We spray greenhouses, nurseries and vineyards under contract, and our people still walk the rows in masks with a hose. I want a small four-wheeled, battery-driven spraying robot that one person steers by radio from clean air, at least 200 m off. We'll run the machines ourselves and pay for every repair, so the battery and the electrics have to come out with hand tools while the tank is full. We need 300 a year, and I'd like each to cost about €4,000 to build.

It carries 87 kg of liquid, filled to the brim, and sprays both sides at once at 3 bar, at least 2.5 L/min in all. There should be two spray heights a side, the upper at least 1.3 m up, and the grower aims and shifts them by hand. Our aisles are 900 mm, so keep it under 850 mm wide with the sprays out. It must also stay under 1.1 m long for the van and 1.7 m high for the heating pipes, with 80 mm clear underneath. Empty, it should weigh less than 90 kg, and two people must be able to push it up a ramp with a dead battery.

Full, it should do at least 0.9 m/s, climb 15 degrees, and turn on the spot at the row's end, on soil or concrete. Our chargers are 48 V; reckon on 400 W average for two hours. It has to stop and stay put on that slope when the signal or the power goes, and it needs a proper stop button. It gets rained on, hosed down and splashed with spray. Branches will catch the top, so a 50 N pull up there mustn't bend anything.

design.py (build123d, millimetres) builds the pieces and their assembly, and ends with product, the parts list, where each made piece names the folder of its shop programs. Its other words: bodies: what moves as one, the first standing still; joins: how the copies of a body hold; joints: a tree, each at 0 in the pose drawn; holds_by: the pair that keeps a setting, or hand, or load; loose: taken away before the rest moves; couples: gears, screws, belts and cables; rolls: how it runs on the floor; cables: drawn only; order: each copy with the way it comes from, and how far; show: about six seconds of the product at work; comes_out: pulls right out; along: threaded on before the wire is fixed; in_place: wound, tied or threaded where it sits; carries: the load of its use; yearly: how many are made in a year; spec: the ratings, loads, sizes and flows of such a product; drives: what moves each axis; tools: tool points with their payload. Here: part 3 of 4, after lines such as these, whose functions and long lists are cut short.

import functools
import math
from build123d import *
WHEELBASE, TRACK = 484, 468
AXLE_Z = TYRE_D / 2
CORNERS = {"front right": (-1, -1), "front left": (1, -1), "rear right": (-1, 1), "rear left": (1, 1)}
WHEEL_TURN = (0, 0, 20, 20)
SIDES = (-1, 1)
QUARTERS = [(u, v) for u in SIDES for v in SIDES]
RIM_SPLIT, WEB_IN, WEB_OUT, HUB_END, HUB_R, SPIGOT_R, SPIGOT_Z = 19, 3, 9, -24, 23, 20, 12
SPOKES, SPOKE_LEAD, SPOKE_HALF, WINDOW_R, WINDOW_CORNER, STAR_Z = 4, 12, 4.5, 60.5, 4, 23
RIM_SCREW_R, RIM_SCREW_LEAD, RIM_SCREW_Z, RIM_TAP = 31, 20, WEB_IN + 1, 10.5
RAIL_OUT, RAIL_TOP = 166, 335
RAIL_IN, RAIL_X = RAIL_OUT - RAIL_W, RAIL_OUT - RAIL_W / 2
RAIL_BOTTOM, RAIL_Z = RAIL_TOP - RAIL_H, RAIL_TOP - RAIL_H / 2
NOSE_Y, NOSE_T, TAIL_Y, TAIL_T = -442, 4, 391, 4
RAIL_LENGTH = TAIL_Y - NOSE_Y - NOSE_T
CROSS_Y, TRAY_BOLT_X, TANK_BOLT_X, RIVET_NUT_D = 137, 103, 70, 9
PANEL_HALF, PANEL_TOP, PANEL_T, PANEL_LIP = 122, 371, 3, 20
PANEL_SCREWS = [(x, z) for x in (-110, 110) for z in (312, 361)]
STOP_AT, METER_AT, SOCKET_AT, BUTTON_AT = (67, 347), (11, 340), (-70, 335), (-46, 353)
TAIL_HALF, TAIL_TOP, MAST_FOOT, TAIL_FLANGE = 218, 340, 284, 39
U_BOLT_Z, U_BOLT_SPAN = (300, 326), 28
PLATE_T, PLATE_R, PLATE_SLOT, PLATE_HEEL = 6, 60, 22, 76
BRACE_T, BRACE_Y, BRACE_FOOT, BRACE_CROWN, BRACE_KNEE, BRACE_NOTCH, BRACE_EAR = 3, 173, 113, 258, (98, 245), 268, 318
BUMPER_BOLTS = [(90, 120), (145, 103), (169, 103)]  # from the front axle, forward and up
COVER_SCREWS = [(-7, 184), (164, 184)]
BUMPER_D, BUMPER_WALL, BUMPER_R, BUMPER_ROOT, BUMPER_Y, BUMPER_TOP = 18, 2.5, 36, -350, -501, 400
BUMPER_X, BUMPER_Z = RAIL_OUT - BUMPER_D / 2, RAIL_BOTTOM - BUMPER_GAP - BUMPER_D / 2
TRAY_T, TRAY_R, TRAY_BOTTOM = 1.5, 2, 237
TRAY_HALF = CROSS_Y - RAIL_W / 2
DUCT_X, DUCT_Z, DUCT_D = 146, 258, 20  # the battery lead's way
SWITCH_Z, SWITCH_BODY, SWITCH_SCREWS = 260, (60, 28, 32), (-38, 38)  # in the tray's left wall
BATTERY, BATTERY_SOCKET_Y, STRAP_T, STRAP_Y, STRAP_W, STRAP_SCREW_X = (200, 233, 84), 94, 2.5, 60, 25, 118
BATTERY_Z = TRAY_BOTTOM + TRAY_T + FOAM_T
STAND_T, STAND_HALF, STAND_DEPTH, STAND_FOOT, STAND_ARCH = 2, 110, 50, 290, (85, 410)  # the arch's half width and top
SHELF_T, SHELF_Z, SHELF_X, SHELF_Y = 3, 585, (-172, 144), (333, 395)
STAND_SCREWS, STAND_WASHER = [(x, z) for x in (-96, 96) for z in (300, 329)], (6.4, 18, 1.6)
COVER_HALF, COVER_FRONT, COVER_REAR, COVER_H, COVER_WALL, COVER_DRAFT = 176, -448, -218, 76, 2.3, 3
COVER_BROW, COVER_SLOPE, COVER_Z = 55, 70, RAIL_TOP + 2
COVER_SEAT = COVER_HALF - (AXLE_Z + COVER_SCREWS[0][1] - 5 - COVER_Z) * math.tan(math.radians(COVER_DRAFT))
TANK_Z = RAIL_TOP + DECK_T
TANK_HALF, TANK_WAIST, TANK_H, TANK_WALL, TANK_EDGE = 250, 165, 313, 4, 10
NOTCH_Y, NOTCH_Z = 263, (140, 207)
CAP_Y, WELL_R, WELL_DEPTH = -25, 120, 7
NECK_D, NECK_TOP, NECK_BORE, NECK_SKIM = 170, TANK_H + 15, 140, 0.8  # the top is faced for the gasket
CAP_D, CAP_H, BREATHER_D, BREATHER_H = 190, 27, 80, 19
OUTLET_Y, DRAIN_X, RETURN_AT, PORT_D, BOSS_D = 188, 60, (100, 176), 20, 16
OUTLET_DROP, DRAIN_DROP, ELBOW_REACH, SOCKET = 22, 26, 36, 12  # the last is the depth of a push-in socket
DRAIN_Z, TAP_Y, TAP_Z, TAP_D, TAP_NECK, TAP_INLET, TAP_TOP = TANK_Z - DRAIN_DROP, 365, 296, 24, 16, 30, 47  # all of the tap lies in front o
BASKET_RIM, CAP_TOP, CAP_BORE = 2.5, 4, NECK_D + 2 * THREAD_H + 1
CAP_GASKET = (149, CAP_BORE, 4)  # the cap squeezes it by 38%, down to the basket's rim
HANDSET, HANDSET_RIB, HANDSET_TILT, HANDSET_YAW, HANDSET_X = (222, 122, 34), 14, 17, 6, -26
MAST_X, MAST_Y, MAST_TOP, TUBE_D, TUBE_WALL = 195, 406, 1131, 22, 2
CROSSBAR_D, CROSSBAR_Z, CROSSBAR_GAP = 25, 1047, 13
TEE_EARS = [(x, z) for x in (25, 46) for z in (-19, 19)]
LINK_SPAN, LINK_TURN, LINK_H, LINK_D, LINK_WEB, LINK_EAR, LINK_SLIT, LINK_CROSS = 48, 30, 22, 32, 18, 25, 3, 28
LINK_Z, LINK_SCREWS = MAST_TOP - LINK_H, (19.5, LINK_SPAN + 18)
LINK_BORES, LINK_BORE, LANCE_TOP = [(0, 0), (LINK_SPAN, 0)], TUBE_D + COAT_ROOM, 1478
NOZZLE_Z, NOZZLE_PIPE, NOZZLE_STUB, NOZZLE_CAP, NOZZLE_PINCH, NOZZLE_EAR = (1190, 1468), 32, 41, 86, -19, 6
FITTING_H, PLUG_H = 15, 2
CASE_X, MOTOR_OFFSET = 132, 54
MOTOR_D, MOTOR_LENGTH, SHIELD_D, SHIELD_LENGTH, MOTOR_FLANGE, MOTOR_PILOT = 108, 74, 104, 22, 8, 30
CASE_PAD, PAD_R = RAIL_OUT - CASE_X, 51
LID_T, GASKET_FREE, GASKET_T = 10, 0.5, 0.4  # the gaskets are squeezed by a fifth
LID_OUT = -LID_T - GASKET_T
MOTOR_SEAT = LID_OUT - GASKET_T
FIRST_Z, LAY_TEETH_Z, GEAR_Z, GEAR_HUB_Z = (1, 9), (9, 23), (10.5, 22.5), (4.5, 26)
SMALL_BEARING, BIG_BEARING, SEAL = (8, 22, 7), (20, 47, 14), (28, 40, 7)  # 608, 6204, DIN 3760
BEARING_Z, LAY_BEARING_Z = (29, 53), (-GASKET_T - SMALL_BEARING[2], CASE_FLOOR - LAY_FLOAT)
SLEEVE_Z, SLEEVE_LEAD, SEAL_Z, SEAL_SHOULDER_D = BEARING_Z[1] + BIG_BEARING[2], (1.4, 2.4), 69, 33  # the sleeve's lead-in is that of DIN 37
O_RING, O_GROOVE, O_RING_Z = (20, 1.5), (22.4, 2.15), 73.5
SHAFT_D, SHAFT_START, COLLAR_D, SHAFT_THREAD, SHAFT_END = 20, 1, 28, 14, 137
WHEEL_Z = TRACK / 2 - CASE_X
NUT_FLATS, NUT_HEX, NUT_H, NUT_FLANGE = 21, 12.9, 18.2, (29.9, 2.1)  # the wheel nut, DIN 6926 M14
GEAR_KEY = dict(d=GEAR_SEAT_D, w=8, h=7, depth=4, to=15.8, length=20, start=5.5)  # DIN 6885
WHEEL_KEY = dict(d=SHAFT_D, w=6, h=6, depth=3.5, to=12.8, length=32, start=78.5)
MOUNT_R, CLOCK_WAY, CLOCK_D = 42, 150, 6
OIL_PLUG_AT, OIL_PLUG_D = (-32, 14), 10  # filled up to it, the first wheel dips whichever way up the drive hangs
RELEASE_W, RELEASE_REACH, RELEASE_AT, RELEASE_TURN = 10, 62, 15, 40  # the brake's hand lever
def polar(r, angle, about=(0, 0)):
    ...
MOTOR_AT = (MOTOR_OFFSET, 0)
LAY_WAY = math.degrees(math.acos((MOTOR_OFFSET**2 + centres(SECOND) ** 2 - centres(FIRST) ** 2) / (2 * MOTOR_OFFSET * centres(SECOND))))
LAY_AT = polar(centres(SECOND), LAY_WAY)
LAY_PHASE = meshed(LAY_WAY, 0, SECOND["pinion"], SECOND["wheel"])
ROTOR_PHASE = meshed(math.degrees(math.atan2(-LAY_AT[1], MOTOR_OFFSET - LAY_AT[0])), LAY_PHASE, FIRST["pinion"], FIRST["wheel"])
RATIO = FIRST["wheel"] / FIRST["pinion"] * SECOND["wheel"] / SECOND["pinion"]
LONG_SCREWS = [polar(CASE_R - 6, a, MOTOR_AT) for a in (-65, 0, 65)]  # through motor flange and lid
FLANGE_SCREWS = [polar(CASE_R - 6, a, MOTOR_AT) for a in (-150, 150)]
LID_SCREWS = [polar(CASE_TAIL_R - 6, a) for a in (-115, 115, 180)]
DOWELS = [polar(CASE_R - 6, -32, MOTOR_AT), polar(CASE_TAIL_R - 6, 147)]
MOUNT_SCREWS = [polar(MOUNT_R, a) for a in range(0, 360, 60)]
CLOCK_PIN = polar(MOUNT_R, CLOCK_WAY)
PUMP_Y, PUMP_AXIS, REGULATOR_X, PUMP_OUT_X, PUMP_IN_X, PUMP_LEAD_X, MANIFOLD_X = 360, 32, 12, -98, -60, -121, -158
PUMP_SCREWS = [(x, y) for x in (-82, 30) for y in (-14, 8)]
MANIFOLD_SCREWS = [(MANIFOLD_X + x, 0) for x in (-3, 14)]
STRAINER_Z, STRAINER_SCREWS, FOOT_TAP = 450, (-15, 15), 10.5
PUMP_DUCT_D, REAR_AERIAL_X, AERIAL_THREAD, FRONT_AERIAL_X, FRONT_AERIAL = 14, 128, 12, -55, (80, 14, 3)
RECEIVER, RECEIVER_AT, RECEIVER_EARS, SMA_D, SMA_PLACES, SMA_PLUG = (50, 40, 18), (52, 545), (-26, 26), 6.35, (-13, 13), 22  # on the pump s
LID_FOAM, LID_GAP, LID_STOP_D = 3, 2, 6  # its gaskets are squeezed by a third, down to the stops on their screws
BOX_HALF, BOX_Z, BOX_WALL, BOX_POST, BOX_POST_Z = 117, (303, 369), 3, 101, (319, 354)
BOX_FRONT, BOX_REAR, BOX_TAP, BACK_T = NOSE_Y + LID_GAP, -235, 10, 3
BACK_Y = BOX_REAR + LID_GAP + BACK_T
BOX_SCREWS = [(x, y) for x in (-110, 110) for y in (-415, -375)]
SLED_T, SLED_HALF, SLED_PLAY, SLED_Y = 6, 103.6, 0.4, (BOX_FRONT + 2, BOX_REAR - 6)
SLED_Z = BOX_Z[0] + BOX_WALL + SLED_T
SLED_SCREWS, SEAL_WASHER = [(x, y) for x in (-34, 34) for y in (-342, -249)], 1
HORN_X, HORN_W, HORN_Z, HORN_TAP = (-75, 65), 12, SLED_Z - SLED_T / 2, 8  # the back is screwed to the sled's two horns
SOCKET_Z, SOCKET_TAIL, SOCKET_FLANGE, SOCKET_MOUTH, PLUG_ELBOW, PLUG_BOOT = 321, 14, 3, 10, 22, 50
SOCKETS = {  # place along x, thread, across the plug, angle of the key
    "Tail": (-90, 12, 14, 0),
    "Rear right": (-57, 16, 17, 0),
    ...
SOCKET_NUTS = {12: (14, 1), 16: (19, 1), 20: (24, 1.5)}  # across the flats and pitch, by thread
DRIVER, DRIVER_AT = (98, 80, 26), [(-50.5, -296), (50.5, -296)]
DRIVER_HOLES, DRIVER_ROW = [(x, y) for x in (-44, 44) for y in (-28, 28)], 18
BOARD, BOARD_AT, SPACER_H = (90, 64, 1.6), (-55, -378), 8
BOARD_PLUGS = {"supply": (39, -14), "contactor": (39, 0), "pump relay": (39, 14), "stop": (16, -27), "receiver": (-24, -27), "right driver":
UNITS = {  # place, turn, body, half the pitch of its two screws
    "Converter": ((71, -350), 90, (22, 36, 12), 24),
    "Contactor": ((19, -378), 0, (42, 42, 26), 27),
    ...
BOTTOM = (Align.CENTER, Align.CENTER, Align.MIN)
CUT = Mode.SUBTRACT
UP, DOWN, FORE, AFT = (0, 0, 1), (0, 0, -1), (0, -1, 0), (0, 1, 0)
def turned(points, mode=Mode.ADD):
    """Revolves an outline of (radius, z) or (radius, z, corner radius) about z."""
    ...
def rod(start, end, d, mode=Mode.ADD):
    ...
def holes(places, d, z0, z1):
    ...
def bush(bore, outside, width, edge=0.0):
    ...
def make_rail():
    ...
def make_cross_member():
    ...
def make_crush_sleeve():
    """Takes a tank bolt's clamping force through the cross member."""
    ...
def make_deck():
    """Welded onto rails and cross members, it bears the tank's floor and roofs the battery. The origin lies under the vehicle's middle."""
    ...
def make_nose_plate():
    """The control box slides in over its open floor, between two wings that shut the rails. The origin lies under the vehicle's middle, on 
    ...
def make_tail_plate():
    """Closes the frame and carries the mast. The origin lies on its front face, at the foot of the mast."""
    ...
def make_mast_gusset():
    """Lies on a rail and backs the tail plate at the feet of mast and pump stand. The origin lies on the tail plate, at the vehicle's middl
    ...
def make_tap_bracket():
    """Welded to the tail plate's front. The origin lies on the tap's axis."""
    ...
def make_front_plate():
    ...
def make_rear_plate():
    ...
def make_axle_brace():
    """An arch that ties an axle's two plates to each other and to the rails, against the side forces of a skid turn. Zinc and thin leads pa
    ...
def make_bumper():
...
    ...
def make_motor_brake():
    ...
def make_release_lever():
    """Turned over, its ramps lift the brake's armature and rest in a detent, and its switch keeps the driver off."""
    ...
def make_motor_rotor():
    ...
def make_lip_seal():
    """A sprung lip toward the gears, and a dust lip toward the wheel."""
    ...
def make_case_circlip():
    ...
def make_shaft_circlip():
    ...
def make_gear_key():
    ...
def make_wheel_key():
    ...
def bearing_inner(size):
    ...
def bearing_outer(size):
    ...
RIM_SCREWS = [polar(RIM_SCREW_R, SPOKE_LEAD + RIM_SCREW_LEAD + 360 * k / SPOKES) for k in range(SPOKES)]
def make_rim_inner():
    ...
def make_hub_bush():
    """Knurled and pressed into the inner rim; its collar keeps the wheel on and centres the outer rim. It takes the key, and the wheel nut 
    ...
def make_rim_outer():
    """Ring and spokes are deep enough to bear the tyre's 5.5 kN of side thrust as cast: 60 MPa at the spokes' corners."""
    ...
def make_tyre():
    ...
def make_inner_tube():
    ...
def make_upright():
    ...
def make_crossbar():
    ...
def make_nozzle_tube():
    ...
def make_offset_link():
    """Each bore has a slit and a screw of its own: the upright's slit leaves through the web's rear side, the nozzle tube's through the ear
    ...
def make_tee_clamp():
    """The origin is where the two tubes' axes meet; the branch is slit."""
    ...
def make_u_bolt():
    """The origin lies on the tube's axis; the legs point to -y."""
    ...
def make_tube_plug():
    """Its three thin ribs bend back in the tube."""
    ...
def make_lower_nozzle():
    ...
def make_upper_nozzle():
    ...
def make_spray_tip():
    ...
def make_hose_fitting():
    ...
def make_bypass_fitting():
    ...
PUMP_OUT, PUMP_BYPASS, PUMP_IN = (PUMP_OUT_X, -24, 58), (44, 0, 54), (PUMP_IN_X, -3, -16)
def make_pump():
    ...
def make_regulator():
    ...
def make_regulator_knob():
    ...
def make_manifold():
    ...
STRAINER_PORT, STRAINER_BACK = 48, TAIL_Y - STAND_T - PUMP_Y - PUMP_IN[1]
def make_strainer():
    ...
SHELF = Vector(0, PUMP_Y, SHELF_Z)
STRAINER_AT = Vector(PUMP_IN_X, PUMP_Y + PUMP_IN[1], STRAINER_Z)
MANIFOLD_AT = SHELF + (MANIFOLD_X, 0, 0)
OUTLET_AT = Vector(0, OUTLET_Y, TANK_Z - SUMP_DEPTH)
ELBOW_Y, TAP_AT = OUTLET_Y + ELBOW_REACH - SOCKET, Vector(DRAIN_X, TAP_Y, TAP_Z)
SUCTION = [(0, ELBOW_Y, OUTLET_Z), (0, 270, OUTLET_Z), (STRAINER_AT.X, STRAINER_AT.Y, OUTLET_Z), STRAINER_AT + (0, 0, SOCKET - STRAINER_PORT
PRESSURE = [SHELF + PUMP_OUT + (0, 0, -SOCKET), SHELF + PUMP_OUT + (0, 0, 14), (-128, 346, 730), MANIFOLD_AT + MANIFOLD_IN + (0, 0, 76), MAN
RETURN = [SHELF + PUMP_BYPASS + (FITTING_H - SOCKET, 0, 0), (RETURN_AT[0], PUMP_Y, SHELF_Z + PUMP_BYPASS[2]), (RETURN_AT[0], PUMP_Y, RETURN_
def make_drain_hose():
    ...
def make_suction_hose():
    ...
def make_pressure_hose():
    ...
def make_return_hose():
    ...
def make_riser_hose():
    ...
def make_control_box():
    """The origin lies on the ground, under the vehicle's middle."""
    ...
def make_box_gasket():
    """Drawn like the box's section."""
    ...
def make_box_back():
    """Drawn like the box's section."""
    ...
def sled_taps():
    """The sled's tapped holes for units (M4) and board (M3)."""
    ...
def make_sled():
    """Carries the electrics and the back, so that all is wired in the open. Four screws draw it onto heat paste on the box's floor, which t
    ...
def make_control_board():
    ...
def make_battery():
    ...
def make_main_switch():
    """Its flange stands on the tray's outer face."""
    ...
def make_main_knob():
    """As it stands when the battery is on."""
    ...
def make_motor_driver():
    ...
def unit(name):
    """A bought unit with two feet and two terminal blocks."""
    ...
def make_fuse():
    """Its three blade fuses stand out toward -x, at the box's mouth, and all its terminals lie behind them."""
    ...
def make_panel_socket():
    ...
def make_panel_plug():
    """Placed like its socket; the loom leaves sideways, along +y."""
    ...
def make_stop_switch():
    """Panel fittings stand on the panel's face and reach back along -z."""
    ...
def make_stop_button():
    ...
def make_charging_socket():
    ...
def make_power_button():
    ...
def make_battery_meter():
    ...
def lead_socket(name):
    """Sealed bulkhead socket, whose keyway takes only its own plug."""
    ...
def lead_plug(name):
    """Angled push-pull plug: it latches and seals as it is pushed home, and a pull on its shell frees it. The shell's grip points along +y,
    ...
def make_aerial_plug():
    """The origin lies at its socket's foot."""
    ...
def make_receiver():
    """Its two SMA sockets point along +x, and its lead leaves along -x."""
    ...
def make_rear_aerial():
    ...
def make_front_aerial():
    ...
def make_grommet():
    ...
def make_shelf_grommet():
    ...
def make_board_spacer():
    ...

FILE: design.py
# ================================================================ standard parts
@functools.cache
def screw(kind, d, length):
    head, high, socket = {"ISO4762": {3: (5.5, 3, 2.5), 4: (7, 4, 3), 5: (8.5, 5, 4), 6: (10, 6, 5), 8: (13, 8, 6)}, "ISO7380": {4: (7.6, 2.2, 2.5), 5: (9.5, 2.75, 3), 6: (10.5, 3.3, 4)}}[kind][d]
    crown = [(head / 2, high)] if kind == "ISO4762" else [(head / 2, 0.15 * high), (0.42 * head, 0.55 * high), (0.25 * head, high)]
    with BuildPart() as p:
        turned([(0, -length), (d / 2 - 0.5, -length), (d / 2, 0.5 - length), (d / 2, 0), (head / 2, 0), *crown, (0, high)])
        with BuildSketch(Plane.XY.offset(high)):
            RegularPolygon(socket / 2, 6, major_radius=False)
        extrude(amount=-0.55 * high, mode=CUT)
    return p.part


@functools.cache
def hex_screw(d, length, flats, high):
    with BuildPart() as p:
        with BuildSketch():
            RegularPolygon(flats / 2, 6, major_radius=False)
        extrude(amount=high)
        turned([(0, -length), (d / 2 - 0.5, -length), (d / 2, 0.5 - length), (d / 2, 0), (0, 0)])
    return p.part


@functools.cache
def nut(d, flats, high, collar=0.0):
    with BuildPart() as p:
        with BuildSketch():
            RegularPolygon(flats / 2, 6, major_radius=False)
        extrude(amount=high)
        if collar:
            rod((0, 0, high), (0, 0, collar), 0.92 * flats)
        holes([(0, 0)], d, 0, max(high, collar))
    return p.part


def dowel(d, length):
    with BuildPart() as p:
        Cylinder(d / 2, length, align=BOTTOM)
        chamfer(p.edges().filter_by(GeomType.CIRCLE), d / 10)
    return p.part


def lock_nut(d):
    return nut(d, *{4: (7, 3.2, 5), 5: (8, 4.7, 6.2), 6: (10, 5.2, 7)}[d])


def make_wheel_nut():
    """Its flange reaches over the hub bush's bore and keyway."""
    d, rim = NUT_FLANGE
    with BuildPart() as p:
        add(nut(SHAFT_THREAD, NUT_FLATS, NUT_HEX, NUT_H))
        turned([(SHAFT_THREAD / 2, 0), (d / 2, 0), (d / 2, rim), (SHAFT_THREAD / 2, 2.5 * rim)])
    return p.part


def socket_nut(d):
    return nut(d, SOCKET_NUTS[d][0], 4)


# ================================================================ places
def stand(point, z, x=None):
    return Plane(point, x_dir=x, z_dir=z).location


def beside_rail(sx, sy, inner):
    """For flat pieces that are drawn about an axle and lie between inner and inner + PLATE_T."""
    return stand((sx * (inner + PLATE_T * (sx != sy)), sy * WHEELBASE / 2, AXLE_Z), (sy, 0, 0), (0, sy, 0))


def on_panel(at, depth=0.0, turn=False):
    return stand((at[0], NOSE_Y - PANEL_T + depth, at[1]), AFT if turn else FORE, (1, 0, 0))


def on_back(x, z, inside=False):
    return stand((x, BACK_Y - BACK_T * inside, z), FORE if inside else AFT, (1, 0, 0))


def at_socket(name, inside=False):
    return on_back(SOCKETS[name][0], SOCKET_Z, inside)


def on_sled(name):
    at, turn, *_ = UNITS[name]
    return Pos(*at, SLED_Z) * Rot(0, 0, turn)

def under_brow():
    """Halfway up the inside of the cover's slope, above all the metal under the cover."""
    slope = math.degrees(math.atan2(COVER_H - COVER_BROW, COVER_SLOPE))
    return Pos(FRONT_AERIAL_X, COVER_FRONT, COVER_Z + COVER_BROW) * Rot(slope, 0, 0) * Pos(0, COVER_SLOPE / 2, -COVER_WALL)


def handset_place():
    tilt, rise = math.radians(HANDSET_TILT), CAP_Z + CAP_TOP + BREATHER_H - TANK_Z - TANK_H
    back = (rise * math.cos(tilt) - HANDSET_RIB) / math.sin(tilt) + BREATHER_D / 2
    return Pos(0, CAP_Y, TANK_Z + TANK_H) * Rot(0, 0, HANDSET_YAW) * Pos(HANDSET_X, -back) * Rot(HANDSET_TILT, 0, 0)


CAP_Z = TANK_Z + NECK_TOP + BASKET_RIM
DRIVES = [stand((sx * CASE_X, sy * WHEELBASE / 2, AXLE_Z), (sx, 0, 0), (0, sy, 0)) for sx, sy in CORNERS.values()]
SHAFTS = [d * Rot(0, 0, turn) for d, turn in zip(DRIVES, WHEEL_TURN)]
WHEELS = [d * Pos(0, 0, WHEEL_Z) for d in SHAFTS]
LAYS = [d * Pos(*LAY_AT) * Rot(0, 0, LAY_PHASE) for d in DRIVES]
MOTORS = [d * Pos(*MOTOR_AT, MOTOR_SEAT) for d in DRIVES]
LINKS = [stand((s * MAST_X, MAST_Y, LINK_Z + LINK_H * (s < 0)), (0, 0, s), (*polar(1, 90 - s * (90 - LINK_TURN)), 0)) for s in SIDES]
LANCES = [Vector(*polar(LINK_SPAN, 90 - s * (90 - LINK_TURN), (s * MAST_X, MAST_Y)), LINK_Z) for s in SIDES]
LOWER, UPPER = ([stand((q.X, q.Y, z), UP, (s, 0, 0)) for q, s in zip(LANCES, SIDES)] for z in NOZZLE_Z)
NOZZLES = LOWER + UPPER
FITTINGS = [n * Pos(NOZZLE_PIPE, 0, -NOZZLE_STUB) * Rot(180, 0, 0) for n in NOZZLES] + [n * Pos(NOZZLE_PIPE, 0, NOZZLE_STUB) for n in LOWER]
TEES = [stand((s * MAST_X, MAST_Y, CROSSBAR_Z), UP, (-s, 0, 0)) for s in SIDES]
U_BOLTS = [Pos(s * MAST_X, MAST_Y, z) for s in SIDES for z in U_BOLT_Z]
MOTOR_SOCKETS = [corner.capitalize() for corner in CORNERS]
ON_STAND = stand((RECEIVER_AT[0], TAIL_Y, RECEIVER_AT[1]), AFT, (1, 0, 0))
AERIAL_PLUGS = [ON_STAND * Pos(RECEIVER[0] / 2, y, RECEIVER[2] / 2) * Rot(0, 90, 0) for y in SMA_PLACES]
DRAIN_TAP = Pos(TAP_AT) * Rot(0, 0, 180)
MAIN_SWITCH = stand((RAIL_OUT, 0, SWITCH_Z), (1, 0, 0), AFT)
BATTERY_PADS = [at for s in SIDES for at in (Pos(0, s * STRAP_Y, TRAY_BOTTOM + TRAY_T), stand((0, s * (TRAY_HALF - TRAY_T), BATTERY_Z + 24), (0, -s, 0), (1, 0, 0)))]
PLUS_Y, MINUS_Y = Rot(-90, 0, 0), Rot(90, 0, 0)

if __name__ == "__main__":
    cap, button = functools.partial(screw, "ISO4762"), functools.partial(screw, "ISO7380")
    once = functools.cache(lambda make, *sizes: make(*sizes))
    assembly = Compound(children=[
        *[Pos(s * RAIL_X, TAIL_Y - RAIL_LENGTH / 2, RAIL_Z) * Rot(0, 0, 90) * once(make_rail) for s in SIDES],  # Rail
        *[Pos(0, s * CROSS_Y, RAIL_Z) * Rot(0, 0, 90 - 90 * s) * once(make_cross_member) for s in SIDES],  # Cross member
        *[Pos(u * TANK_BOLT_X, v * CROSS_Y, RAIL_BOTTOM) * once(make_crush_sleeve) for u, v in QUARTERS],  # Crush sleeve
        Pos(0, 0, RAIL_TOP) * make_deck(),  # Deck-1
        Pos(0, 0, RAIL_BOTTOM) * make_nose_plate(),  # Nose plate-1
        Pos(0, TAIL_Y, MAST_FOOT) * make_tail_plate(),  # Tail plate-1
        *[stand((0, TAIL_Y, RAIL_TOP + TAIL_T * (s < 0)), (0, 0, s), (s, 0, 0)) * once(make_mast_gusset) for s in SIDES],  # Mast gusset
        Pos(TAP_AT - (0, 0, TAIL_T)) * make_tap_bracket(),  # Tap bracket-1
        *[beside_rail(s, -1, RAIL_OUT) * once(make_front_plate) for s in SIDES],  # Front plate
        *[beside_rail(s, 1, RAIL_OUT) * once(make_rear_plate) for s in SIDES],  # Rear plate
        *[stand((0, s * BRACE_Y, 0), (0, s, 0), (-s, 0, 0)) * once(make_axle_brace) for s in SIDES],  # Axle brace
        Pos(0, BUMPER_ROOT, BUMPER_Z) * make_bumper(),  # Bumper-1
        *[beside_rail(s, -1, RAIL_OUT - PLATE_T) * once(make_bumper_tab) for s in SIDES],  # Bumper tab
        *[stand((s * (RAIL_OUT + PLATE_T), -WHEELBASE / 2 - u, AXLE_Z + v), (s, 0, 0)) * hex_screw(6, 12, 10, 4) for s in SIDES for u, v in BUMPER_BOLTS],  # Bumper screw
        *[d * once(make_gear_case) for d in DRIVES],  # Gear case
        *[d * Pos(0, 0, -(GASKET_T + GASKET_FREE) / 2) * once(make_case_gasket) for d in DRIVES],  # Case gasket
        *[d * Pos(0, 0, LID_OUT) * once(make_gear_lid) for d in DRIVES],  # Gear lid
        *[d * Pos(*at, -6) * once(dowel, 4, 12) for d in DRIVES for at in DOWELS],  # Dowel
        *[d * Pos(*CLOCK_PIN, CASE_PAD - 6) * once(dowel, CLOCK_D, 12) for d in DRIVES],  # Clocking pin
        *[d * Pos(*OIL_PLUG_AT, LID_OUT) * Rot(180, 0, 0) * once(make_oil_plug) for d in DRIVES],  # Oil plug
        *[d * Pos(*at, LID_OUT) * Rot(180, 0, 0) * cap(5, 20) for d in DRIVES for at in LID_SCREWS],  # Lid screw
        *[d * Pos(*at, MOTOR_SEAT - MOTOR_FLANGE) * Rot(180, 0, 0) * cap(5, 30) for d in DRIVES for at in LONG_SCREWS],  # Motor screw
        *[d * Pos(*at, MOTOR_SEAT - MOTOR_FLANGE) * Rot(180, 0, 0) * cap(5, 16) for d in DRIVES for at in FLANGE_SCREWS],  # Flange screw
        *[d * Pos(*at, CASE_PAD + PLATE_T) * cap(6, 16) for d in DRIVES for at in MOUNT_SCREWS],  # Drive screw
        *[m * Pos(0, 0, (GASKET_T - GASKET_FREE) / 2) * once(make_motor_gasket) for m in MOTORS],  # Motor gasket
        *[m * once(make_motor_stator) for m in MOTORS],  # Motor stator
        *[m * once(make_motor_shield) for m in MOTORS],  # Motor shield
        *[m * once(make_motor_brake) for m in MOTORS],  # Motor brake
        *[m * Rot(0, 0, RELEASE_AT) * once(make_release_lever) for m in MOTORS],  # Release lever
        *[m * Rot(0, 0, ROTOR_PHASE) * once(make_motor_rotor) for m in MOTORS],  # Motor rotor
        *[lay * once(make_layshaft) for lay in LAYS],  # Layshaft
        *[lay * Pos(0, 0, FIRST_Z[0]) * once(make_first_wheel) for lay in LAYS],  # First wheel
        *[lay * Pos(0, 0, z) * once(bearing_inner, SMALL_BEARING) for lay in LAYS for z in LAY_BEARING_Z],  # Lay bearing inner
        *[lay * Pos(0, 0, z) * once(bearing_outer, SMALL_BEARING) for lay in LAYS for z in LAY_BEARING_Z],  # Lay bearing outer
        *[d * Pos(0, 0, z) * once(bearing_inner, BIG_BEARING) for d in DRIVES for z in BEARING_Z],  # Wheel bearing inner
        *[d * Pos(0, 0, z) * once(bearing_outer, BIG_BEARING) for d in DRIVES for z in BEARING_Z],  # Wheel bearing outer
        *[d * Pos(0, 0, BEARING_Z[1] - SPACER_W) * once(make_inner_spacer) for d in DRIVES],  # Inner spacer
        *[d * Pos(0, 0, BEARING_Z[1] - SPACER_W) * once(make_outer_spacer) for d in DRIVES],  # Outer spacer
        *[d * Pos(0, 0, BEARING_Z[0] - 1.75) * once(make_case_circlip) for d in DRIVES],  # Case circlip
        *[d * Pos(0, 0, SEAL_Z) * once(make_lip_seal) for d in DRIVES],  # Lip seal
        *[d * Pos(0, 0, SLEEVE_Z) * once(make_seal_sleeve) for d in DRIVES],  # Seal sleeve
        *[d * Pos(0, 0, O_RING_Z) * once(make_o_ring) for d in DRIVES],  # O-ring
        *[d * once(make_wheel_shaft) for d in SHAFTS],  # Wheel shaft
        *[d * once(make_output_gear) for d in SHAFTS],  # Output gear
        *[d * Pos(0, 0, GEAR_HUB_Z[0] - 1.2) * once(make_shaft_circlip) for d in SHAFTS],  # Shaft circlip
        *[d * key_seat(GEAR_KEY) * once(make_gear_key) for d in SHAFTS],  # Gear key
        *[d * key_seat(WHEEL_KEY) * once(make_wheel_key) for d in SHAFTS],  # Wheel key
        *[w * once(make_rim_inner) for w in WHEELS],  # Rim inner
        *[w * once(make_hub_bush) for w in WHEELS],  # Hub bush
        *[w * once(make_rim_outer) for w in WHEELS],  # Rim outer
        *[w * once(make_tyre) for w in WHEELS],  # Tyre
        *[w * once(make_inner_tube) for w in WHEELS],  # Inner tube
        *[w * Pos(*at, RIM_SCREW_Z) * Rot(180, 0, 0) * cap(6, 14) for w in WHEELS for at in RIM_SCREWS],  # Rim screw
        *[w * Pos(0, 0, SPIGOT_Z) * once(make_wheel_nut) for w in WHEELS],  # Wheel nut
        Pos(0, 0, TRAY_BOTTOM) * make_battery_tray(),  # Battery tray-1
        *[stand((u * TRAY_BOLT_X, v * CROSS_Y, RAIL_BOTTOM - TRAY_T), DOWN) * button(6, 16) for u, v in QUARTERS],  # Tray bolt
        *[Pos(u * TRAY_BOLT_X, v * CROSS_Y, RAIL_BOTTOM) * once(bush, 6, RIVET_NUT_D, 12) for u, v in QUARTERS],  # Rivet nut
        stand((DUCT_X, TRAY_T - TRAY_HALF, DUCT_Z), FORE) * make_grommet(),  # Grommet-1
        MAIN_SWITCH * make_main_switch(),  # Main switch-1
        MAIN_SWITCH * make_main_knob(),  # Main knob-1
        *[MAIN_SWITCH * Pos(x, 0, 3) * button(4, 12) for x in SWITCH_SCREWS],  # Switch screw
        *[MAIN_SWITCH * Pos(x, 0, -TRAY_T) * Rot(180, 0, 0) * lock_nut(4) for x in SWITCH_SCREWS],  # Switch nut
        *[at * once(make_battery_pad) for at in BATTERY_PADS],  # Battery pad
        Pos(0, 0, BATTERY_Z) * make_battery(),  # Battery-1
        *[Pos(0, s * STRAP_Y, TRAY_BOTTOM + TRAY_T) * once(make_battery_strap) for s in SIDES],  # Battery strap
        *[stand((u * STRAP_SCREW_X, v * STRAP_Y, TRAY_BOTTOM), DOWN) * button(5, 12) for u, v in QUARTERS],  # Strap screw
        *[Pos(u * STRAP_SCREW_X, v * STRAP_Y, TRAY_BOTTOM + TRAY_T + STRAP_T) * lock_nut(5) for u, v in QUARTERS],  # Strap nut
        Pos(0, 0, 0) * make_control_box(),  # Control box-1
        *[stand((x, y, RAIL_BOTTOM), DOWN) * cap(5, 12) for x, y in BOX_SCREWS],  # Box screw
        Pos(0, 0, SLED_Z - SLED_T) * make_sled(),  # Sled-1
        *[stand((x, y, BOX_Z[0]), DOWN) * once(bush, 4.1, 7.2, SEAL_WASHER) for x, y in SLED_SCREWS],  # Sled washer
        *[stand((x, y, BOX_Z[0] - SEAL_WASHER), DOWN) * button(4, 10) for x, y in SLED_SCREWS],  # Sled screw
        *[Pos(*at, SLED_Z) * once(make_motor_driver) for at in DRIVER_AT],  # Motor driver
        on_sled("Converter") * unit("Converter"),  # Converter-1
        on_sled("Contactor") * unit("Contactor"),  # Contactor-1
        on_sled("Pump relay") * unit("Pump relay"),  # Pump relay-1
        on_sled("Fuse") * make_fuse(),  # Fuse-1
        on_sled("Panel socket") * make_panel_socket(),  # Panel socket-1
        on_sled("Panel socket") * make_panel_plug(),  # Panel plug-1
        *[Pos(*at, SLED_Z + 3) * cap(4, 8) for at in sled_taps()[0]],  # Unit screw
        *[Pos(*at, SLED_Z) * once(make_board_spacer) for at in sled_taps()[1]],  # Board spacer
        Pos(*BOARD_AT, SLED_Z + SPACER_H) * make_control_board(),  # Control board-1
        *[Pos(*at, SLED_Z + SPACER_H + BOARD[2]) * cap(3, 6) for at in sled_taps()[1]],  # Board screw
        *[Pos(0, y, 0) * MINUS_Y * once(make_box_gasket) for y in (NOSE_Y + LID_FOAM, BOX_REAR + LID_GAP)],  # Box gasket
        *[stand((x, y, z), AFT) * once(bush, 4.2, LID_STOP_D, LID_GAP) for y in (NOSE_Y, BOX_REAR) for x, z in PANEL_SCREWS],  # Gasket stop
        Pos(0, BACK_Y, 0) * MINUS_Y * make_box_back(),  # Box back-1
        *[on_back(*at) * button(4, 12) for at in PANEL_SCREWS],  # Back screw
        *[on_back(x, HORN_Z) * once(bush, 3.1, 6.4, SEAL_WASHER) for x in HORN_X],  # Horn washer
        *[on_back(x, HORN_Z) * Pos(0, 0, SEAL_WASHER) * cap(3, 10) for x in HORN_X],  # Horn screw
        at_socket("Tail") * lead_socket("Tail"),  # Tail socket-1
        at_socket("Tail") * lead_plug("Tail"),  # Tail plug-1
        at_socket("Rear right") * lead_socket("Rear right"),  # Rear right socket-1
        at_socket("Rear right") * lead_plug("Rear right"),  # Rear right plug-1
        at_socket("Front right") * lead_socket("Front right"),  # Front right socket-1
        at_socket("Front right") * lead_plug("Front right"),  # Front right plug-1
        at_socket("Front left") * lead_socket("Front left"),  # Front left socket-1
        at_socket("Front left") * lead_plug("Front left"),  # Front left plug-1
        at_socket("Rear left") * lead_socket("Rear left"),  # Rear left socket-1
        at_socket("Rear left") * lead_plug("Rear left"),  # Rear left plug-1
        at_socket("Battery") * lead_socket("Battery"),  # Battery socket-1
        at_socket("Battery") * lead_plug("Battery"),  # Battery plug-1
        at_socket("Tail", True) * socket_nut(12),  # Tail socket nut-1
        *[at_socket(name, True) * socket_nut(16) for name in MOTOR_SOCKETS],  # Motor socket nut
        at_socket("Battery", True) * socket_nut(20),  # Battery socket nut-1
        Pos(0, NOSE_Y, RAIL_BOTTOM) * make_front_panel(),  # Front panel-1
        *[on_panel(at) * button(4, 12) for at in PANEL_SCREWS],  # Panel screw
        on_panel(STOP_AT) * make_stop_switch(),  # Stop switch-1
        on_panel(STOP_AT) * make_stop_button(),  # Stop button-1
        on_panel(STOP_AT, PANEL_T, True) * nut(22, 26, 5),  # Stop switch nut-1
        on_panel(SOCKET_AT) * make_charging_socket(),  # Charging socket-1
        on_panel(SOCKET_AT, PANEL_T, True) * nut(19, 22, 4),  # Socket nut-1
        on_panel(BUTTON_AT) * make_power_button(),  # Power button-1
        on_panel(BUTTON_AT, PANEL_T, True) * nut(12, 14, 3),  # Button nut-1
        on_panel(METER_AT) * make_battery_meter(),  # Battery meter-1
        *[stand((s * (RAIL_OUT + PLATE_T), -WHEELBASE / 2 - u, AXLE_Z + v), (s, 0, 0)) * once(bush, 4.5, 14, 1.5) for s in SIDES for u, v in COVER_SCREWS],  # Cover washer
        Pos(0, 0, COVER_Z) * make_cover(),  # Cover-1
        under_brow() * make_front_aerial(),  # Front aerial-1
        *[stand((s * COVER_SEAT, -WHEELBASE / 2 - u, AXLE_Z + v), (s, 0, 0)) * button(4, 10) for s in SIDES for u, v in COVER_SCREWS],  # Cover screw
        Pos(0, 0, TANK_Z) * make_tank(),  # Tank-1
        *[Pos(u * TANK_BOLT_X, v * CROSS_Y, TANK_Z) * once(make_tank_boss) for u, v in QUARTERS],  # Tank boss
        *[stand((u * TANK_BOLT_X, v * CROSS_Y, RAIL_BOTTOM), DOWN) * once(bush, 8.4, 24, 2) for u, v in QUARTERS],  # Tank washer
        *[stand((u * TANK_BOLT_X, v * CROSS_Y, RAIL_BOTTOM - 2), DOWN) * cap(8, 55) for u, v in QUARTERS],  # Tank bolt
        Pos(OUTLET_AT) * make_outlet(),  # Outlet-1
        Pos(DRAIN_X, OUTLET_Y, TANK_Z) * make_drain_port(),  # Drain port-1
        stand((DRAIN_X, ELBOW_Y, DRAIN_Z), AFT) * make_drain_hose(),  # Drain hose-1
        DRAIN_TAP * make_drain_tap(),  # Drain tap-1
        DRAIN_TAP * make_drain_lever(),  # Drain lever-1
        stand(TAP_AT - (0, 0, TAIL_T), DOWN, (1, 0, 0)) * nut(TAP_D, 30, 6),  # Tap nut-1
        stand((RETURN_AT[0], NOTCH_Y, TANK_Z + RETURN_AT[1]), FORE) * make_return_port(),  # Return port-1
        Pos(0, CAP_Y, TANK_Z + NECK_TOP) * make_filler_basket(),  # Filler basket-1
        Pos(0, CAP_Y, CAP_Z) * make_filler_cap(),  # Filler cap-1
        Pos(0, CAP_Y, CAP_Z - CAP_GASKET[2]) * make_cap_gasket(),  # Cap gasket-1
        handset_place() * make_transmitter(),  # Transmitter-1
        handset_place() * make_transmitter_screen(),  # Transmitter screen-1
        Pos(0, TAIL_Y, 0) * make_pump_stand(),  # Pump stand-1
        Pos(SHELF - (0, 0, SHELF_T)) * make_pump_shelf(),  # Pump shelf-1
        *[stand((x, TAIL_Y - STAND_T, z), FORE) * once(bush, *STAND_WASHER) for x, z in STAND_SCREWS],  # Stand washer
        *[stand((x, TAIL_Y - STAND_T - STAND_WASHER[2], z), FORE) * button(6, 16) for x, z in STAND_SCREWS],  # Stand screw
        *[stand((x, TAIL_Y + TAIL_T, z), AFT) * lock_nut(6) for x, z in STAND_SCREWS],  # Stand nut
        Pos(SHELF) * make_pump(),  # Pump-1
        stand(SHELF + PUMP_BYPASS, (1, 0, 0)) * make_bypass_fitting(),  # Bypass fitting-1
        Pos(SHELF + (PUMP_LEAD_X, 0, -SHELF_T)) * make_shelf_grommet(),  # Shelf grommet-1
        Pos(SHELF + (REAR_AERIAL_X, 0, 0)) * make_rear_aerial(),  # Rear aerial-1
        stand(SHELF + (REAR_AERIAL_X, 0, -SHELF_T), DOWN) * nut(AERIAL_THREAD, 17, 4),  # Aerial nut-1
        ON_STAND * make_receiver(),  # Receiver-1
        *[ON_STAND * Pos(0, y, 3) * button(4, 12) for y in RECEIVER_EARS],  # Receiver screw
        *[ON_STAND * Pos(0, y, -STAND_T) * Rot(180, 0, 0) * lock_nut(4) for y in RECEIVER_EARS],  # Receiver nut
        *[at * once(make_aerial_plug) for at in AERIAL_PLUGS],  # Aerial plug
        Pos(SHELF + (REGULATOR_X, 0, 66)) * make_regulator(),  # Regulator-1
        Pos(SHELF + (REGULATOR_X, 0, 66)) * make_regulator_knob(),  # Regulator knob-1
        Pos(MANIFOLD_AT) * make_manifold(),  # Manifold-1
        *[stand(SHELF + (x, y, -SHELF_T), DOWN) * cap(4, 12) for x, y in PUMP_SCREWS + MANIFOLD_SCREWS],  # Shelf screw
        Pos(STRAINER_AT) * make_strainer(),  # Strainer-1
        *[stand((PUMP_IN_X, TAIL_Y, STRAINER_Z + z), AFT) * cap(4, 12) for z in STRAINER_SCREWS],  # Strainer screw
        Pos(SUCTION[0]) * make_suction_hose(),  # Suction hose-1
        Pos(STRAINER_AT + (0, 0, STRAINER_PORT - SOCKET)) * make_riser_hose(),  # Riser hose-1
        Pos(PRESSURE[0]) * make_pressure_hose(),  # Pressure hose-1
        Pos(RETURN[0]) * make_return_hose(),  # Return hose-1
        *[Pos(s * MAST_X, MAST_Y, MAST_FOOT) * once(make_upright) for s in SIDES],  # Upright
        *[u * once(make_u_bolt) for u in U_BOLTS],  # U-bolt
        *[u * Pos(s * U_BOLT_SPAN / 2, TAIL_Y - MAST_Y) * MINUS_Y * lock_nut(6) for u in U_BOLTS for s in SIDES],  # U-bolt nut
        stand((CROSSBAR_GAP - MAST_X, MAST_Y, CROSSBAR_Z), (1, 0, 0)) * make_crossbar(),  # Crossbar-1
        *[t * once(make_tee_clamp) for t in TEES],  # Tee clamp
        *[t * Pos(x, 4, z) * PLUS_Y * cap(4, 16) for t in TEES for x, z in TEE_EARS],  # Tee screw
        *[t * Pos(x, -4, z) * MINUS_Y * lock_nut(4) for t in TEES for x, z in TEE_EARS],  # Tee nut
        *[link * once(make_offset_link) for link in LINKS],  # Offset link
        *[link * Pos(x, LINK_WEB / 2 - 1, LINK_H / 2) * PLUS_Y * cap(5, 16) for link in LINKS for x in LINK_SCREWS],  # Link screw
        *[Pos(q) * once(make_nozzle_tube) for q in LANCES],  # Nozzle tube

        *[Pos(q) * once(make_tube_plug) for q in [(s * MAST_X, MAST_Y, MAST_TOP) for s in SIDES] + [(q.X, q.Y, LANCE_TOP) for q in LANCES]],  # Tube plug
        *[n * once(make_lower_nozzle) for n in LOWER],  # Lower nozzle
        *[n * once(make_upper_nozzle) for n in UPPER],  # Upper nozzle
        *[n * Pos(NOZZLE_CAP, 0) * Rot(0, 90, 0) * once(make_spray_tip) for n in NOZZLES],  # Spray tip
        *[f * once(make_hose_fitting) for f in FITTINGS],  # Hose fitting
        *[n * Pos(NOZZLE_PINCH, NOZZLE_EAR) * PLUS_Y * cap(4, 20) for n in NOZZLES],  # Collar screw
        *[n * Pos(NOZZLE_PINCH, -NOZZLE_EAR) * MINUS_Y * lock_nut(4) for n in NOZZLES],  # Collar nut
    ])

# ================================================================ product
BLACK, ALLOY = "black paint", "aluminium"
WHEEL_NAMES = [f"{corner} wheel" for corner in CORNERS]
SIDE_NAMES = ("right", "left")
NOZZLE_NAMES = [f"{level} {side} nozzle" for level in ("lower", "upper") for side in SIDE_NAMES]
MOTOR = "brushless motor 48 V 250 W 3000 rpm IP65 with hardened pinion shaft, Hall sensors, thermistor and spring brake 0.6 N m with hand release"
PUMP = "diaphragm pump 48 V 80 W IP65, 5 L/min, 6 bar, with pressure switch and bypass port"
REGULATOR = "pressure regulator cartridge 1 to 6 bar, M14 x 1.5"
STOP = "emergency stop button 22 mm IP65, latching, two normally closed contacts, 60 V 5 A"
DRAIN = "bulkhead angle tap, quarter turn, M24 x 1.5, 16 mm push-in, with EPDM seats"
FILLER = "tank cap, thread 175 x 6, with breather valve and closed-cell EPDM gasket"
ISOLATOR = "main switch with 40 A circuit breaker, two-pole, 60 V DC, IP67"
POLES = {12: "2 x 10 A and 3 signals", 16: "3 x 15 A and 8 signals", 20: "2 x 50 A"}  # by the socket's thread
HANDHELD = "radio transmitter 2.4 GHz with screen, 1000 m"
# A motor gives 0.8 N m rated and 1.53 at the driver's 12 A limit; two spur stages pass 94% of it. A skid turn with a full tank asks 33 N m on soil, 46 on concrete.
RATED, PEAK, SPEED = round(0.8 * RATIO * 0.94), round(1.53 * RATIO * 0.94), round(3000 * 6 / RATIO)
NOZZLE_GAP = NOZZLE_Z[1] - NOZZLE_Z[0] - 2 * (NOZZLE_STUB + FITTING_H)
NOZZLE_TRAVEL = [MAST_TOP + 10 - NOZZLE_Z[0], NOZZLE_GAP], [-NOZZLE_GAP, 0]  # between the link, the other nozzle and the tube's plug
NOZZLE_TURNS = [f"{name}.turn" for name in NOZZLE_NAMES]
FILL_KG = 87  # filled to the roof
INNER_LANE, OUTER_LANE, LANE_Z, LANE_END = 143, 153, 284, 152  # leads lie under the rails, in the tray's open corners
LOOM_Y, LOOM_Z, LOOM_TURN, LOOM_D, LOOM_PITCH = -409, 350, -98, 3, 3.2


def made(name, material, finish, **more):
    return {name: {"folder": name.lower().replace(" ", "_"), "material": material, "finish": finish, **more}}


def buy(name, what, finish=None, material=None, grams=None, **more):
    return {name: {"bought": what, **{k: v for k, v in dict(finish=finish, material=material, grams=grams).items() if v}, **more}}


def thread(male, d, pitch, start, end):
    return {"male": male, "d": d, "pitch": pitch, "from": list(start), "to": list(end)}


def along_z(male, d, pitch, z0, z1, places=((0, 0),)):
    return [thread(male, d, pitch, (x, y, z0), (x, y, z1)) for x, y in places]


def copies(name, count, k=0):
    """The k-th set of count copies of a piece."""
    return [f"{name}-{k * count + i + 1}" for i in range(count)]


def put(names, way, travel, **more):
    return {"put": [names] if isinstance(names, str) else names, "from": list(way), "travel": travel, **more}


def group(name, *steps):
    return {"group": name, "steps": list(steps)}


def first(*names):
    return {"put": list(names)}


def point(place, *local):
    return list((place * Pos(*local)).position)


def drive_steps(k, sx, sy):
    """One wheel drive is built on the bench, lifted through its plate's keyhole, and pushed out onto its pilot."""
    # The case is filled with EP 00 fluid grease up to its plug once it hangs in place
    n, out, inward = k + 1, (sx, 0, 0), (-sx, 0, 0)
    bearing = lambda name, i: [f"{name} bearing {ring}-{2 * k + i}" for ring in ("inner", "outer")]
    key_way = (SHAFTS[k] * Pos(1, 0)).position - SHAFTS[k].position
    return [
        group(f"shaft {n}", first(f"Wheel shaft-{n}"), put(f"Gear key-{n}", key_way, 10), put(f"Output gear-{n}", inward, 30), put(f"Shaft circlip-{n}", inward, 8)),
        # Wheel and bearings are pressed onto the bare layshaft, the bearings by their inner rings
        group(f"layshaft {n}", first(f"Layshaft-{n}"), put(f"First wheel-{n}", inward, 20), put(bearing("Lay", 1), inward, 12), put(bearing("Lay", 2), out, 12)),
        # Wheel and outboard bearing straddle the output gear: the two shafts are meshed from the side, and go into the case together, one in each hand
        group(f"gears {n}", first(f"@shaft {n}"), put(f"@layshaft {n}", way_of(DRIVES[k], *polar(1, LAY_WAY)), 30)),
        group(f"lid {n}", first(f"Gear lid-{n}"), put(f"Oil plug-{n}", inward, 10)),
        group(f"sleeve {n}", first(f"Seal sleeve-{n}"), put(f"O-ring-{n}", out, 8)),
        group(f"drive {n}", first(f"Gear case-{n}"), put(bearing("Wheel", 2), inward, 75), put(f"Outer spacer-{n}", inward, 60), put(f"Inner spacer-{n}", inward, 60), put(bearing("Wheel", 1), inward, 50),
              put(f"Case circlip-{n}", inward, 35), put(f"Lip seal-{n}", out, 12), put(f"@gears {n}", inward, 145), put(f"@sleeve {n}", out, 75), put(f"Clocking pin-{n}", out, 10),
              put(copies("Dowel", 2, k), inward, 12), put(f"Case gasket-{n}", inward, 12), put(f"@lid {n}", inward, 15), put(copies("Lid screw", 3, k), inward, 25),
              put(f"Motor gasket-{n}", inward, 8), put([f"Motor {part}-{n}" for part in ("stator", "shield", "brake", "rotor")] + [f"Release lever-{n}"], inward, 25),
              put(copies("Motor screw", 3, k) + copies("Flange screw", 2, k), inward, 35)),
        {"put": [f"@drive {n}"], "path": [[-sx * 46, 0, 0], [0, 0, -150]]},
        put(copies("Drive screw", 6, k), out, 18),
    ]


def wheel_steps(k, sx, sy):
    n, out = k + 1, (sx, 0, 0)
    key_way = (SHAFTS[k] * Pos(1, 0)).position - SHAFTS[k].position
    return [
        group(f"tyre {n}", first(f"Tyre-{n}"), {"put": [f"Inner tube-{n}"], "in_place": "opened"}),  # folded in, and pumped up once the rim is screwed shut
        group(f"wheel {n}", first(f"Rim inner-{n}"), put(f"Hub bush-{n}", out, 40), put(f"@tyre {n}", out, 90), put(f"Rim outer-{n}", out, 50), put(copies("Rim screw", SPOKES, k), (-sx, 0, 0), 60)),
        # The wheel nut is tightened to 80 N m: its 30 kN hold the bush by friction through a skid turn, and the key takes the peaks
        put(f"Wheel key-{n}", key_way, 10), put(f"@wheel {n}", out, 100), put(f"Wheel nut-{n}", out, 35),
    ]


def way_of(place, *local):
    return (place * Pos(*local)).position - place.position


def nozzle_copies(i):
    """Body, tip, fittings, collar screw and nut of the i-th nozzle."""
    body = f"Lower nozzle-{i + 1}" if i < 2 else f"Upper nozzle-{i - 1}"
    return [body, f"Spray tip-{i + 1}", f"Collar screw-{i + 1}", f"Collar nut-{i + 1}", f"Hose fitting-{i + 1}"] + [f"Hose fitting-{i + 5}"] * (i < 2)


def nozzle_steps(i):
    body, tip, bolt, lock, *fittings = nozzle_copies(i)
    return [
        group(NOZZLE_NAMES[i], first(body), put(tip, way_of(NOZZLES[i], 1, 0), 15), *[put(f, way, 12) for f, way in zip(fittings, (DOWN, UP))]),
        put("@" + NOZZLE_NAMES[i], UP, LANCE_TOP - NOZZLE_Z[i // 2] + 80), put(bolt, way_of(NOZZLES[i], 0, 1), 25), put(lock, way_of(NOZZLES[i], 0, -1), 12),
    ]


def cable(d, finish, *points, body="frame"):
    """Points are (x, y, z) or ((x, y, z), direction); a missing direction follows the neighbours."""
    places = [Vector(p[0] if len(p) == 2 else p) for p in points]
    ways = [Vector(p[1]) if len(p) == 2 else places[min(i + 1, len(places) - 1)] - places[max(i - 1, 0)] for i, p in enumerate(points)]
    bodies = [body] * len(points) if isinstance(body, str) else body
    return {"d": d, "finish": finish, "through": [[b, list(p), list(w.normalized())] for b, p, w in zip(bodies, places, ways)]}


def bends(d, *corners):
    """The points of a lead that runs straight between its corners, and bends round them at a little over three diameters."""
    corners = [Vector(q) for q in corners]
    ways = [(b - a).normalized() for a, b in zip(corners, corners[1:])]
    points = [(corners[0], ways[0])]
    for q, u, v in zip(corners[1:], ways, ways[1:]):
        reach = 3.2 * d * math.tan(math.radians(u.get_angle(v)) / 2)
        points += [(q - u * reach, u), (q + v * reach, v)]
    return points + [(corners[-1], ways[-1])]


def lead(d, *corners, finish="black rubber"):
    return cable(d, finish, *bends(d, *corners))


def wire(d, colour, a, b, z, *route):
    """Up from a, across the control box at z along the route's (x, y), and down onto b."""
    return lead(d, a, *[(*q[:2], z) for q in (a, *route, b)], b, finish=f"{colour} plastic")


def driver_plug(x, row=-1):
    """On a driver's front (-1) or rear (1) row."""
    return x, DRIVER_AT[0][1] + row * (DRIVER[1] / 2 - 7), SLED_Z + DRIVER_ROW


def terminal(name, end, across=0):
    _, d, h = UNITS[name][2]
    return point(on_sled(name), across, end * d / 4, h + 6)


def fuse_terminal(x, aft=0):
    w, _, h = UNITS["Fuse"][2]
    return point(on_sled("Fuse"), w / 2 - 4 + aft, -x, h + 6)


def panel_terminal(x):
    w, _, h = UNITS["Panel socket"][2]
    return point(on_sled("Panel socket"), w / 2 - 3, -x, h)


def plug(name):
    x, y = BOARD_PLUGS[name]
    return BOARD_AT[0] + x, BOARD_AT[1] + y, SLED_Z + SPACER_H + BOARD[2]


def socket_lug(name, across):
    x, d, *_ = SOCKETS[name]
    return x + across, BACK_Y - SOCKET_TAIL + 2, SOCKET_Z + math.sqrt((d / 2 - 1.5) ** 2 - across**2)


def panel_loom():
    """The leads of the panel's four fittings lie side by side, and double back to their plug: that is the service loop."""
    w, d, h = UNITS["Panel socket"][2]
    top, end = Vector(LOOM_TURN, LOOM_Y, LOOM_Z), Vector(point(on_sled("Panel socket"), -w / 2 - 5.5, d / 2, h / 2))
    low, right, leads = Vector(LOOM_TURN, end.Y, end.Z), Vector(-1, 0, 0), []
    for k, (at, depth, run) in enumerate(((SOCKET_AT, 24, 16), (BUTTON_AT, 22, 16), (METER_AT, 20, 20), (STOP_AT, None, 11))):
        aside = right.cross(top - low).normalized() * LOOM_PITCH * (k - 1.5)
        start = [(point(on_panel(at), 0, 0, -depth), AFT)] if depth else []  # the stop switch's leaves at its side
        leads.append(cable(LOOM_D, "black rubber", *start, *bends(LOOM_D, *[q + aside for q in (Vector(at[0] - run, LOOM_Y, LOOM_Z), top, low, end)])))
    return leads


def under_loom(d, colour, x, z, end, *route):
    """From the panel's socket at z along the route's (x, y), and down onto end."""
    start = panel_terminal(x)
    return lead(d, start, *[(*q[:2], z) for q in (start, *route, end)], end, finish=f"{colour} plastic")


def up_to_boot(name, z, across=0):
    """From z up into a plug behind the control box."""
    x, y = SOCKETS[name][0] + across, BACK_Y + PLUG_ELBOW
    return (x, y, z), (x, y, SOCKET_Z - PLUG_BOOT)


def motor_lead(k, sx, sy):
    """The rear ones pass under both braces, and between them along a rail."""
    x, y, z = point(MOTORS[k], -SHIELD_D / 2 - 10, 0, 8 - MOTOR_LENGTH - SHIELD_LENGTH)
    if sy < 0:
        return lead(8, (x, y, z), (x, BACK_Y + PLUG_ELBOW, z), (x, BACK_Y + PLUG_ELBOW, 210), *up_to_boot(MOTOR_SOCKETS[k], 255))
    low, boot = up_to_boot(MOTOR_SOCKETS[k], 228)
    return lead(8, (x, y, z), (x, LANE_END, z), *[(sx * INNER_LANE, s * LANE_END, LANE_Z) for s in (1, -1)], (low[0], -LANE_END, low[2]), low, boot)


def battery_leads(s, finish):
    """One pole: from the pack to the main switch, and on through the grommet and under the brace to its plug."""
    x, z, half = DUCT_X + 3.1 * s, DUCT_Z - 3.1 * s, SWITCH_BODY[0] / 2
    low, boot = up_to_boot("Battery", 212 - 3.1 * s, 3.1 * s)
    return (lead(6, (BATTERY[0] / 2 + 10, BATTERY_SOCKET_Y, z), (x, BATTERY_SOCKET_Y, z), (x, half, z), finish=finish),
            lead(6, (x, -half, z), (x, -LANE_END, z), (low[0], -LANE_END, low[2]), low, boot, finish=finish))


def tail_lead(d, aside, across, *start):
    """The pump's lead and the receiver's loop side by side round the right mast foot, and share the tail plug."""
    loop = [(-144, 370 + aside, 477 + aside), (-205, 386, 463 + aside), ((-244, 398 + aside, 400), DOWN), (-205, 382, 352 + aside), (-146, 354 - aside, 354 + aside)]
    lane, (low, boot) = -OUTER_LANE - aside, up_to_boot("Tail", 238 - aside, across)
    return cable(d, "black rubber", *start, *loop, *bends(d, (-118 - aside, 320, 316), (-118 - aside, 282, LANE_Z), (lane, 230, LANE_Z), (lane, low[1], LANE_Z), (lane, *low[1:]), low, boot))


def coax(k, *route):
    """From an aerial into the receiver's k-th socket."""
    end = point(AERIAL_PLUGS[k], 0, 0, SMA_PLUG)
    return lead(3, *route, (route[-1][0], *end[1:]), end)


def front_coax():
    (x, y, z), side, up = point(under_brow(), FRONT_AERIAL[0] / 2, 0, -FRONT_AERIAL[2] / 2), BOX_HALF + 9, STAND_HALF + 4
    return coax(1, (x, y, z), (side, y, z), (side, BACK_Y + 8, BOX_Z[1]), (side, BACK_Y + 8, LANE_Z), (OUTER_LANE, -195, LANE_Z), (OUTER_LANE, 280, LANE_Z), (side, 320, LANE_Z), (up, 380, 350), (up, 380, 470))


def feed_hose(i, port, way, *route):
    return cable(8, "white plastic", (MANIFOLD_AT + port - Vector(way) * SOCKET, way), (MANIFOLD_AT + port + Vector(way) * 6, way), *route, (point(FITTINGS[i], 0, 0, 40), UP), (point(FITTINGS[i], 0, 0, 3), UP),
                 body=["frame"] * (2 + len(route)) + [NOZZLE_NAMES[i]] * 2)


product = {
    "name": "Four-wheel agricultural spraying robot",
    "yearly": 300,
    "pieces": {
        **{k: v for name in ("Rail", "Cross member", "Crush sleeve", "Deck", "Bumper", "Front panel", "Pump stand", "Pump shelf", "Battery strap", "Crossbar") for k, v in made(name, "mild steel S235", BLACK).items()},
        # Nose plate and tail plate are bent, and so are cut from the cold-forming grade S355MC (EN 10149-2)
        **{k: v for name in ("Nose plate", "Tail plate", "Mast gusset", "Tap bracket", "Front plate", "Rear plate", "Axle brace", "Bumper tab", "Upright", "Nozzle tube") for k, v in made(name, "structural steel S355", BLACK).items()},
        **made("Battery tray", "galvanised steel DX51D", "#b9bab4 paint"),
        **made("Battery pad", "foam", "black rubber"),  # soft closed-cell EPDM
        **made("Control box", "aluminium 6063-T6", ALLOY),
        **made("Sled", "aluminium 5052-H32", ALLOY),
        **made("Box back", "aluminium 5052-H32", ALLOY),
        **made("Box gasket", "foam", "black rubber"),  # self-adhesive closed-cell EPDM
        **made("Cover", "ASA", "#12809f plastic"),
        **made("Tank", "HDPE", "#ecede8 plastic"),
        **made("Gear case", "aluminium A356", BLACK),
        **made("Gear lid", "aluminium 6061-T6", ALLOY),
        **made("Case gasket", "rubber NBR", "black rubber"),
        **made("Motor gasket", "rubber NBR", "black rubber"),
        **made("Layshaft", "case-hardening steel 16MnCr5", "steel"),
        **made("First wheel", "case-hardening steel 16MnCr5", "steel"),
        **made("Output gear", "case-hardening steel 16MnCr5", "steel"),
        **made("Wheel shaft", "alloy steel 42CrMo4", "zinc steel"),
        **made("Inner spacer", "mild steel S235", "steel"),
        **made("Outer spacer", "mild steel S235", "steel"),
        **made("Seal sleeve", "stainless steel 420", "stainless steel"),
        **made("Hub bush", "steel C45", "zinc steel"),
        **made("Rim inner", "aluminium A356", BLACK),
        **made("Rim outer", "aluminium A356", ALLOY),
        **made("Offset link", "aluminium 6061-T6", BLACK),
        **made("Control board", "FR4", "green plastic"),
        **buy("Motor stator", MOTOR, BLACK, "steel", 1500),
        **buy("Motor shield", MOTOR, ALLOY, "aluminium", 100),
        **buy("Motor brake", MOTOR, BLACK, "steel", 400),
        **buy("Motor rotor", MOTOR, "steel", "steel", 600),
        **buy("Release lever", MOTOR, BLACK, "steel", 45),
        **{k: v for ring in ("inner", "outer") for k, v in {**buy(f"Lay bearing {ring}", "BEARING 608"), **buy(f"Wheel bearing {ring}", "BEARING 6204")}.items()},
        **buy("Lip seal", "shaft seal DIN 3760 AS 28 x 40 x 7, with dust lip", "black rubber", "rubber NBR", 9),
        **buy("O-ring", "ORING 20x1.5", "black rubber", "rubber NBR"),
        **buy("Oil plug", "screw plug DIN 908 M10 x 1 with sealing ring", "blackened steel", "steel", 7, threads=along_z(True, OIL_PLUG_D, 1, 0, -7)),
        **buy("Case circlip", "circlip DIN 472 47 x 1.75", "blackened steel", "spring steel", 7, flexible=True),
        **buy("Shaft circlip", "circlip DIN 471 25 x 1.2", "blackened steel", "spring steel", 1.9),
        **buy("Gear key", "parallel key DIN 6885 A 8 x 7 x 20", "steel", "steel C45", 8),
        **buy("Wheel key", "parallel key DIN 6885 A 6 x 6 x 32", "steel", "steel C45", 8.7),
        **buy("Wheel nut", "flange lock nut DIN 6926 M14 with nylon insert, class 8", "blackened steel", "steel", 38, threads=along_z(False, SHAFT_THREAD, 2, 0, NUT_HEX)),
        **buy("Tyre", "pneumatic tyre 4.00-5 (330 x 100), block tread, 2 bar", "black rubber", "rubber NR", 1450),
        **buy("Inner tube", "inner tube 4.00-5 with bent valve", "black rubber", "rubber", 230),
        **buy("Battery", "lithium battery pack 48 V 20 Ah in a sealed case with handles, with BMS protection and thermistor", "#2a3550 plastic", "ABS", 6800),
        **buy("Main switch", ISOLATOR, "black plastic", "PA6", 110),
        **buy("Main knob", ISOLATOR, "#c0201e plastic", "PA6", 8),
        **buy("Motor driver", "dual brushless motor driver 48 V 2 x 15 A with hard-wired 12 V enable, and brake outputs on a supply input of their own", ALLOY, "aluminium", 320),
        **buy("Converter", "DC-DC converter 48 V to 12 V 2 A", ALLOY, "aluminium", 35),
        **buy("Contactor", "sealed DC contactor 60 V 50 A with precharge, coil 12 V 4 W", "black plastic", "PA6", 120),
        **buy("Pump relay", "sealed DC relay 60 V 20 A with freewheel diode, coil 12 V 1.8 W", "black plastic", "PA6", 35),
        **buy("Fuse", "three-way fuse block 58 V with fuses of 10 A, 5 A slow and 2 A, plus and minus bars, and a blocking diode for the charger", "black plastic", "PA6", 40),
        **buy("Panel socket", "keyed ten-pole socket with feet, 60 V 13 A", "white plastic", "PA6", 8),
        **buy("Panel plug", "keyed ten-pole plug with latch, 60 V 13 A", "white plastic", "PA6", 6),
        **buy("Receiver", "radio receiver 2.4 GHz 5 V IP67 with two SMA sockets, serial output and failsafe", "black plastic", "ABS", 45,
              threads=[thread(True, SMA_D, 0.7, (RECEIVER[0] / 2 + 8, y, RECEIVER[2] / 2), (RECEIVER[0] / 2, y, RECEIVER[2] / 2)) for y in SMA_PLACES]),
        **buy("Rear aerial", "stub aerial 2.4 GHz IP67, M12 x 1, with coaxial lead", "black plastic", "ABS", 25, threads=along_z(True, AERIAL_THREAD, 1, 0, -10)),
        **buy("Aerial nut", "panel nut M12 x 1", "chrome", "brass", 4, threads=along_z(False, AERIAL_THREAD, 1, 0, 4)),
        **buy("Front aerial", "flat self-adhesive dipole aerial 2.4 GHz IP67, with coaxial lead", "black plastic", "ABS", 6),
        **buy("Aerial plug", "straight SMA plug IP67", "brass", "brass", 5, threads=along_z(False, SMA_D, 0.7, 3, 8)),
        **{k: v for name, (_, d, _, key) in SOCKETS.items() for kind in [f"M{d} IP67, {POLES[d]}, key at {key} deg"] for k, v in {
            **buy(f"{name} socket", f"push-pull bulkhead socket {kind}", "black plastic", "PA6", d - 4, threads=along_z(True, d, SOCKET_NUTS[d][1], 0, -10)),
            **buy(f"{name} plug", f"self-latching angled push-pull plug {kind}", "black plastic", "PA6", d + 6)}.items()},
        **{k: v for name, d in (("Tail", 12), ("Motor", 16), ("Battery", 20)) for pitch in [SOCKET_NUTS[d][1]]
           for k, v in buy(f"{name} socket nut", f"panel nut M{d} x {pitch}", "black plastic", "PA6", 1, threads=along_z(False, d, pitch, 0, 4)).items()},
        **buy("Sled washer", "bonded sealing washer 4.1 x 7.2 x 1", "zinc steel", "steel", 0.2),
        **buy("Horn washer", "bonded sealing washer 3.1 x 6.4 x 1", "zinc steel", "steel", 0.2),
        **buy("Gasket stop", "spacer ring 4.2 x 6 x 2", "stainless steel", "stainless steel 304", 0.2),
        **buy("Stop switch", STOP, "black plastic", "PA6", 35, threads=along_z(True, 22, 1, 0, -14)),
        **buy("Stop button", STOP, "#c0201e plastic", "PA6", 12),
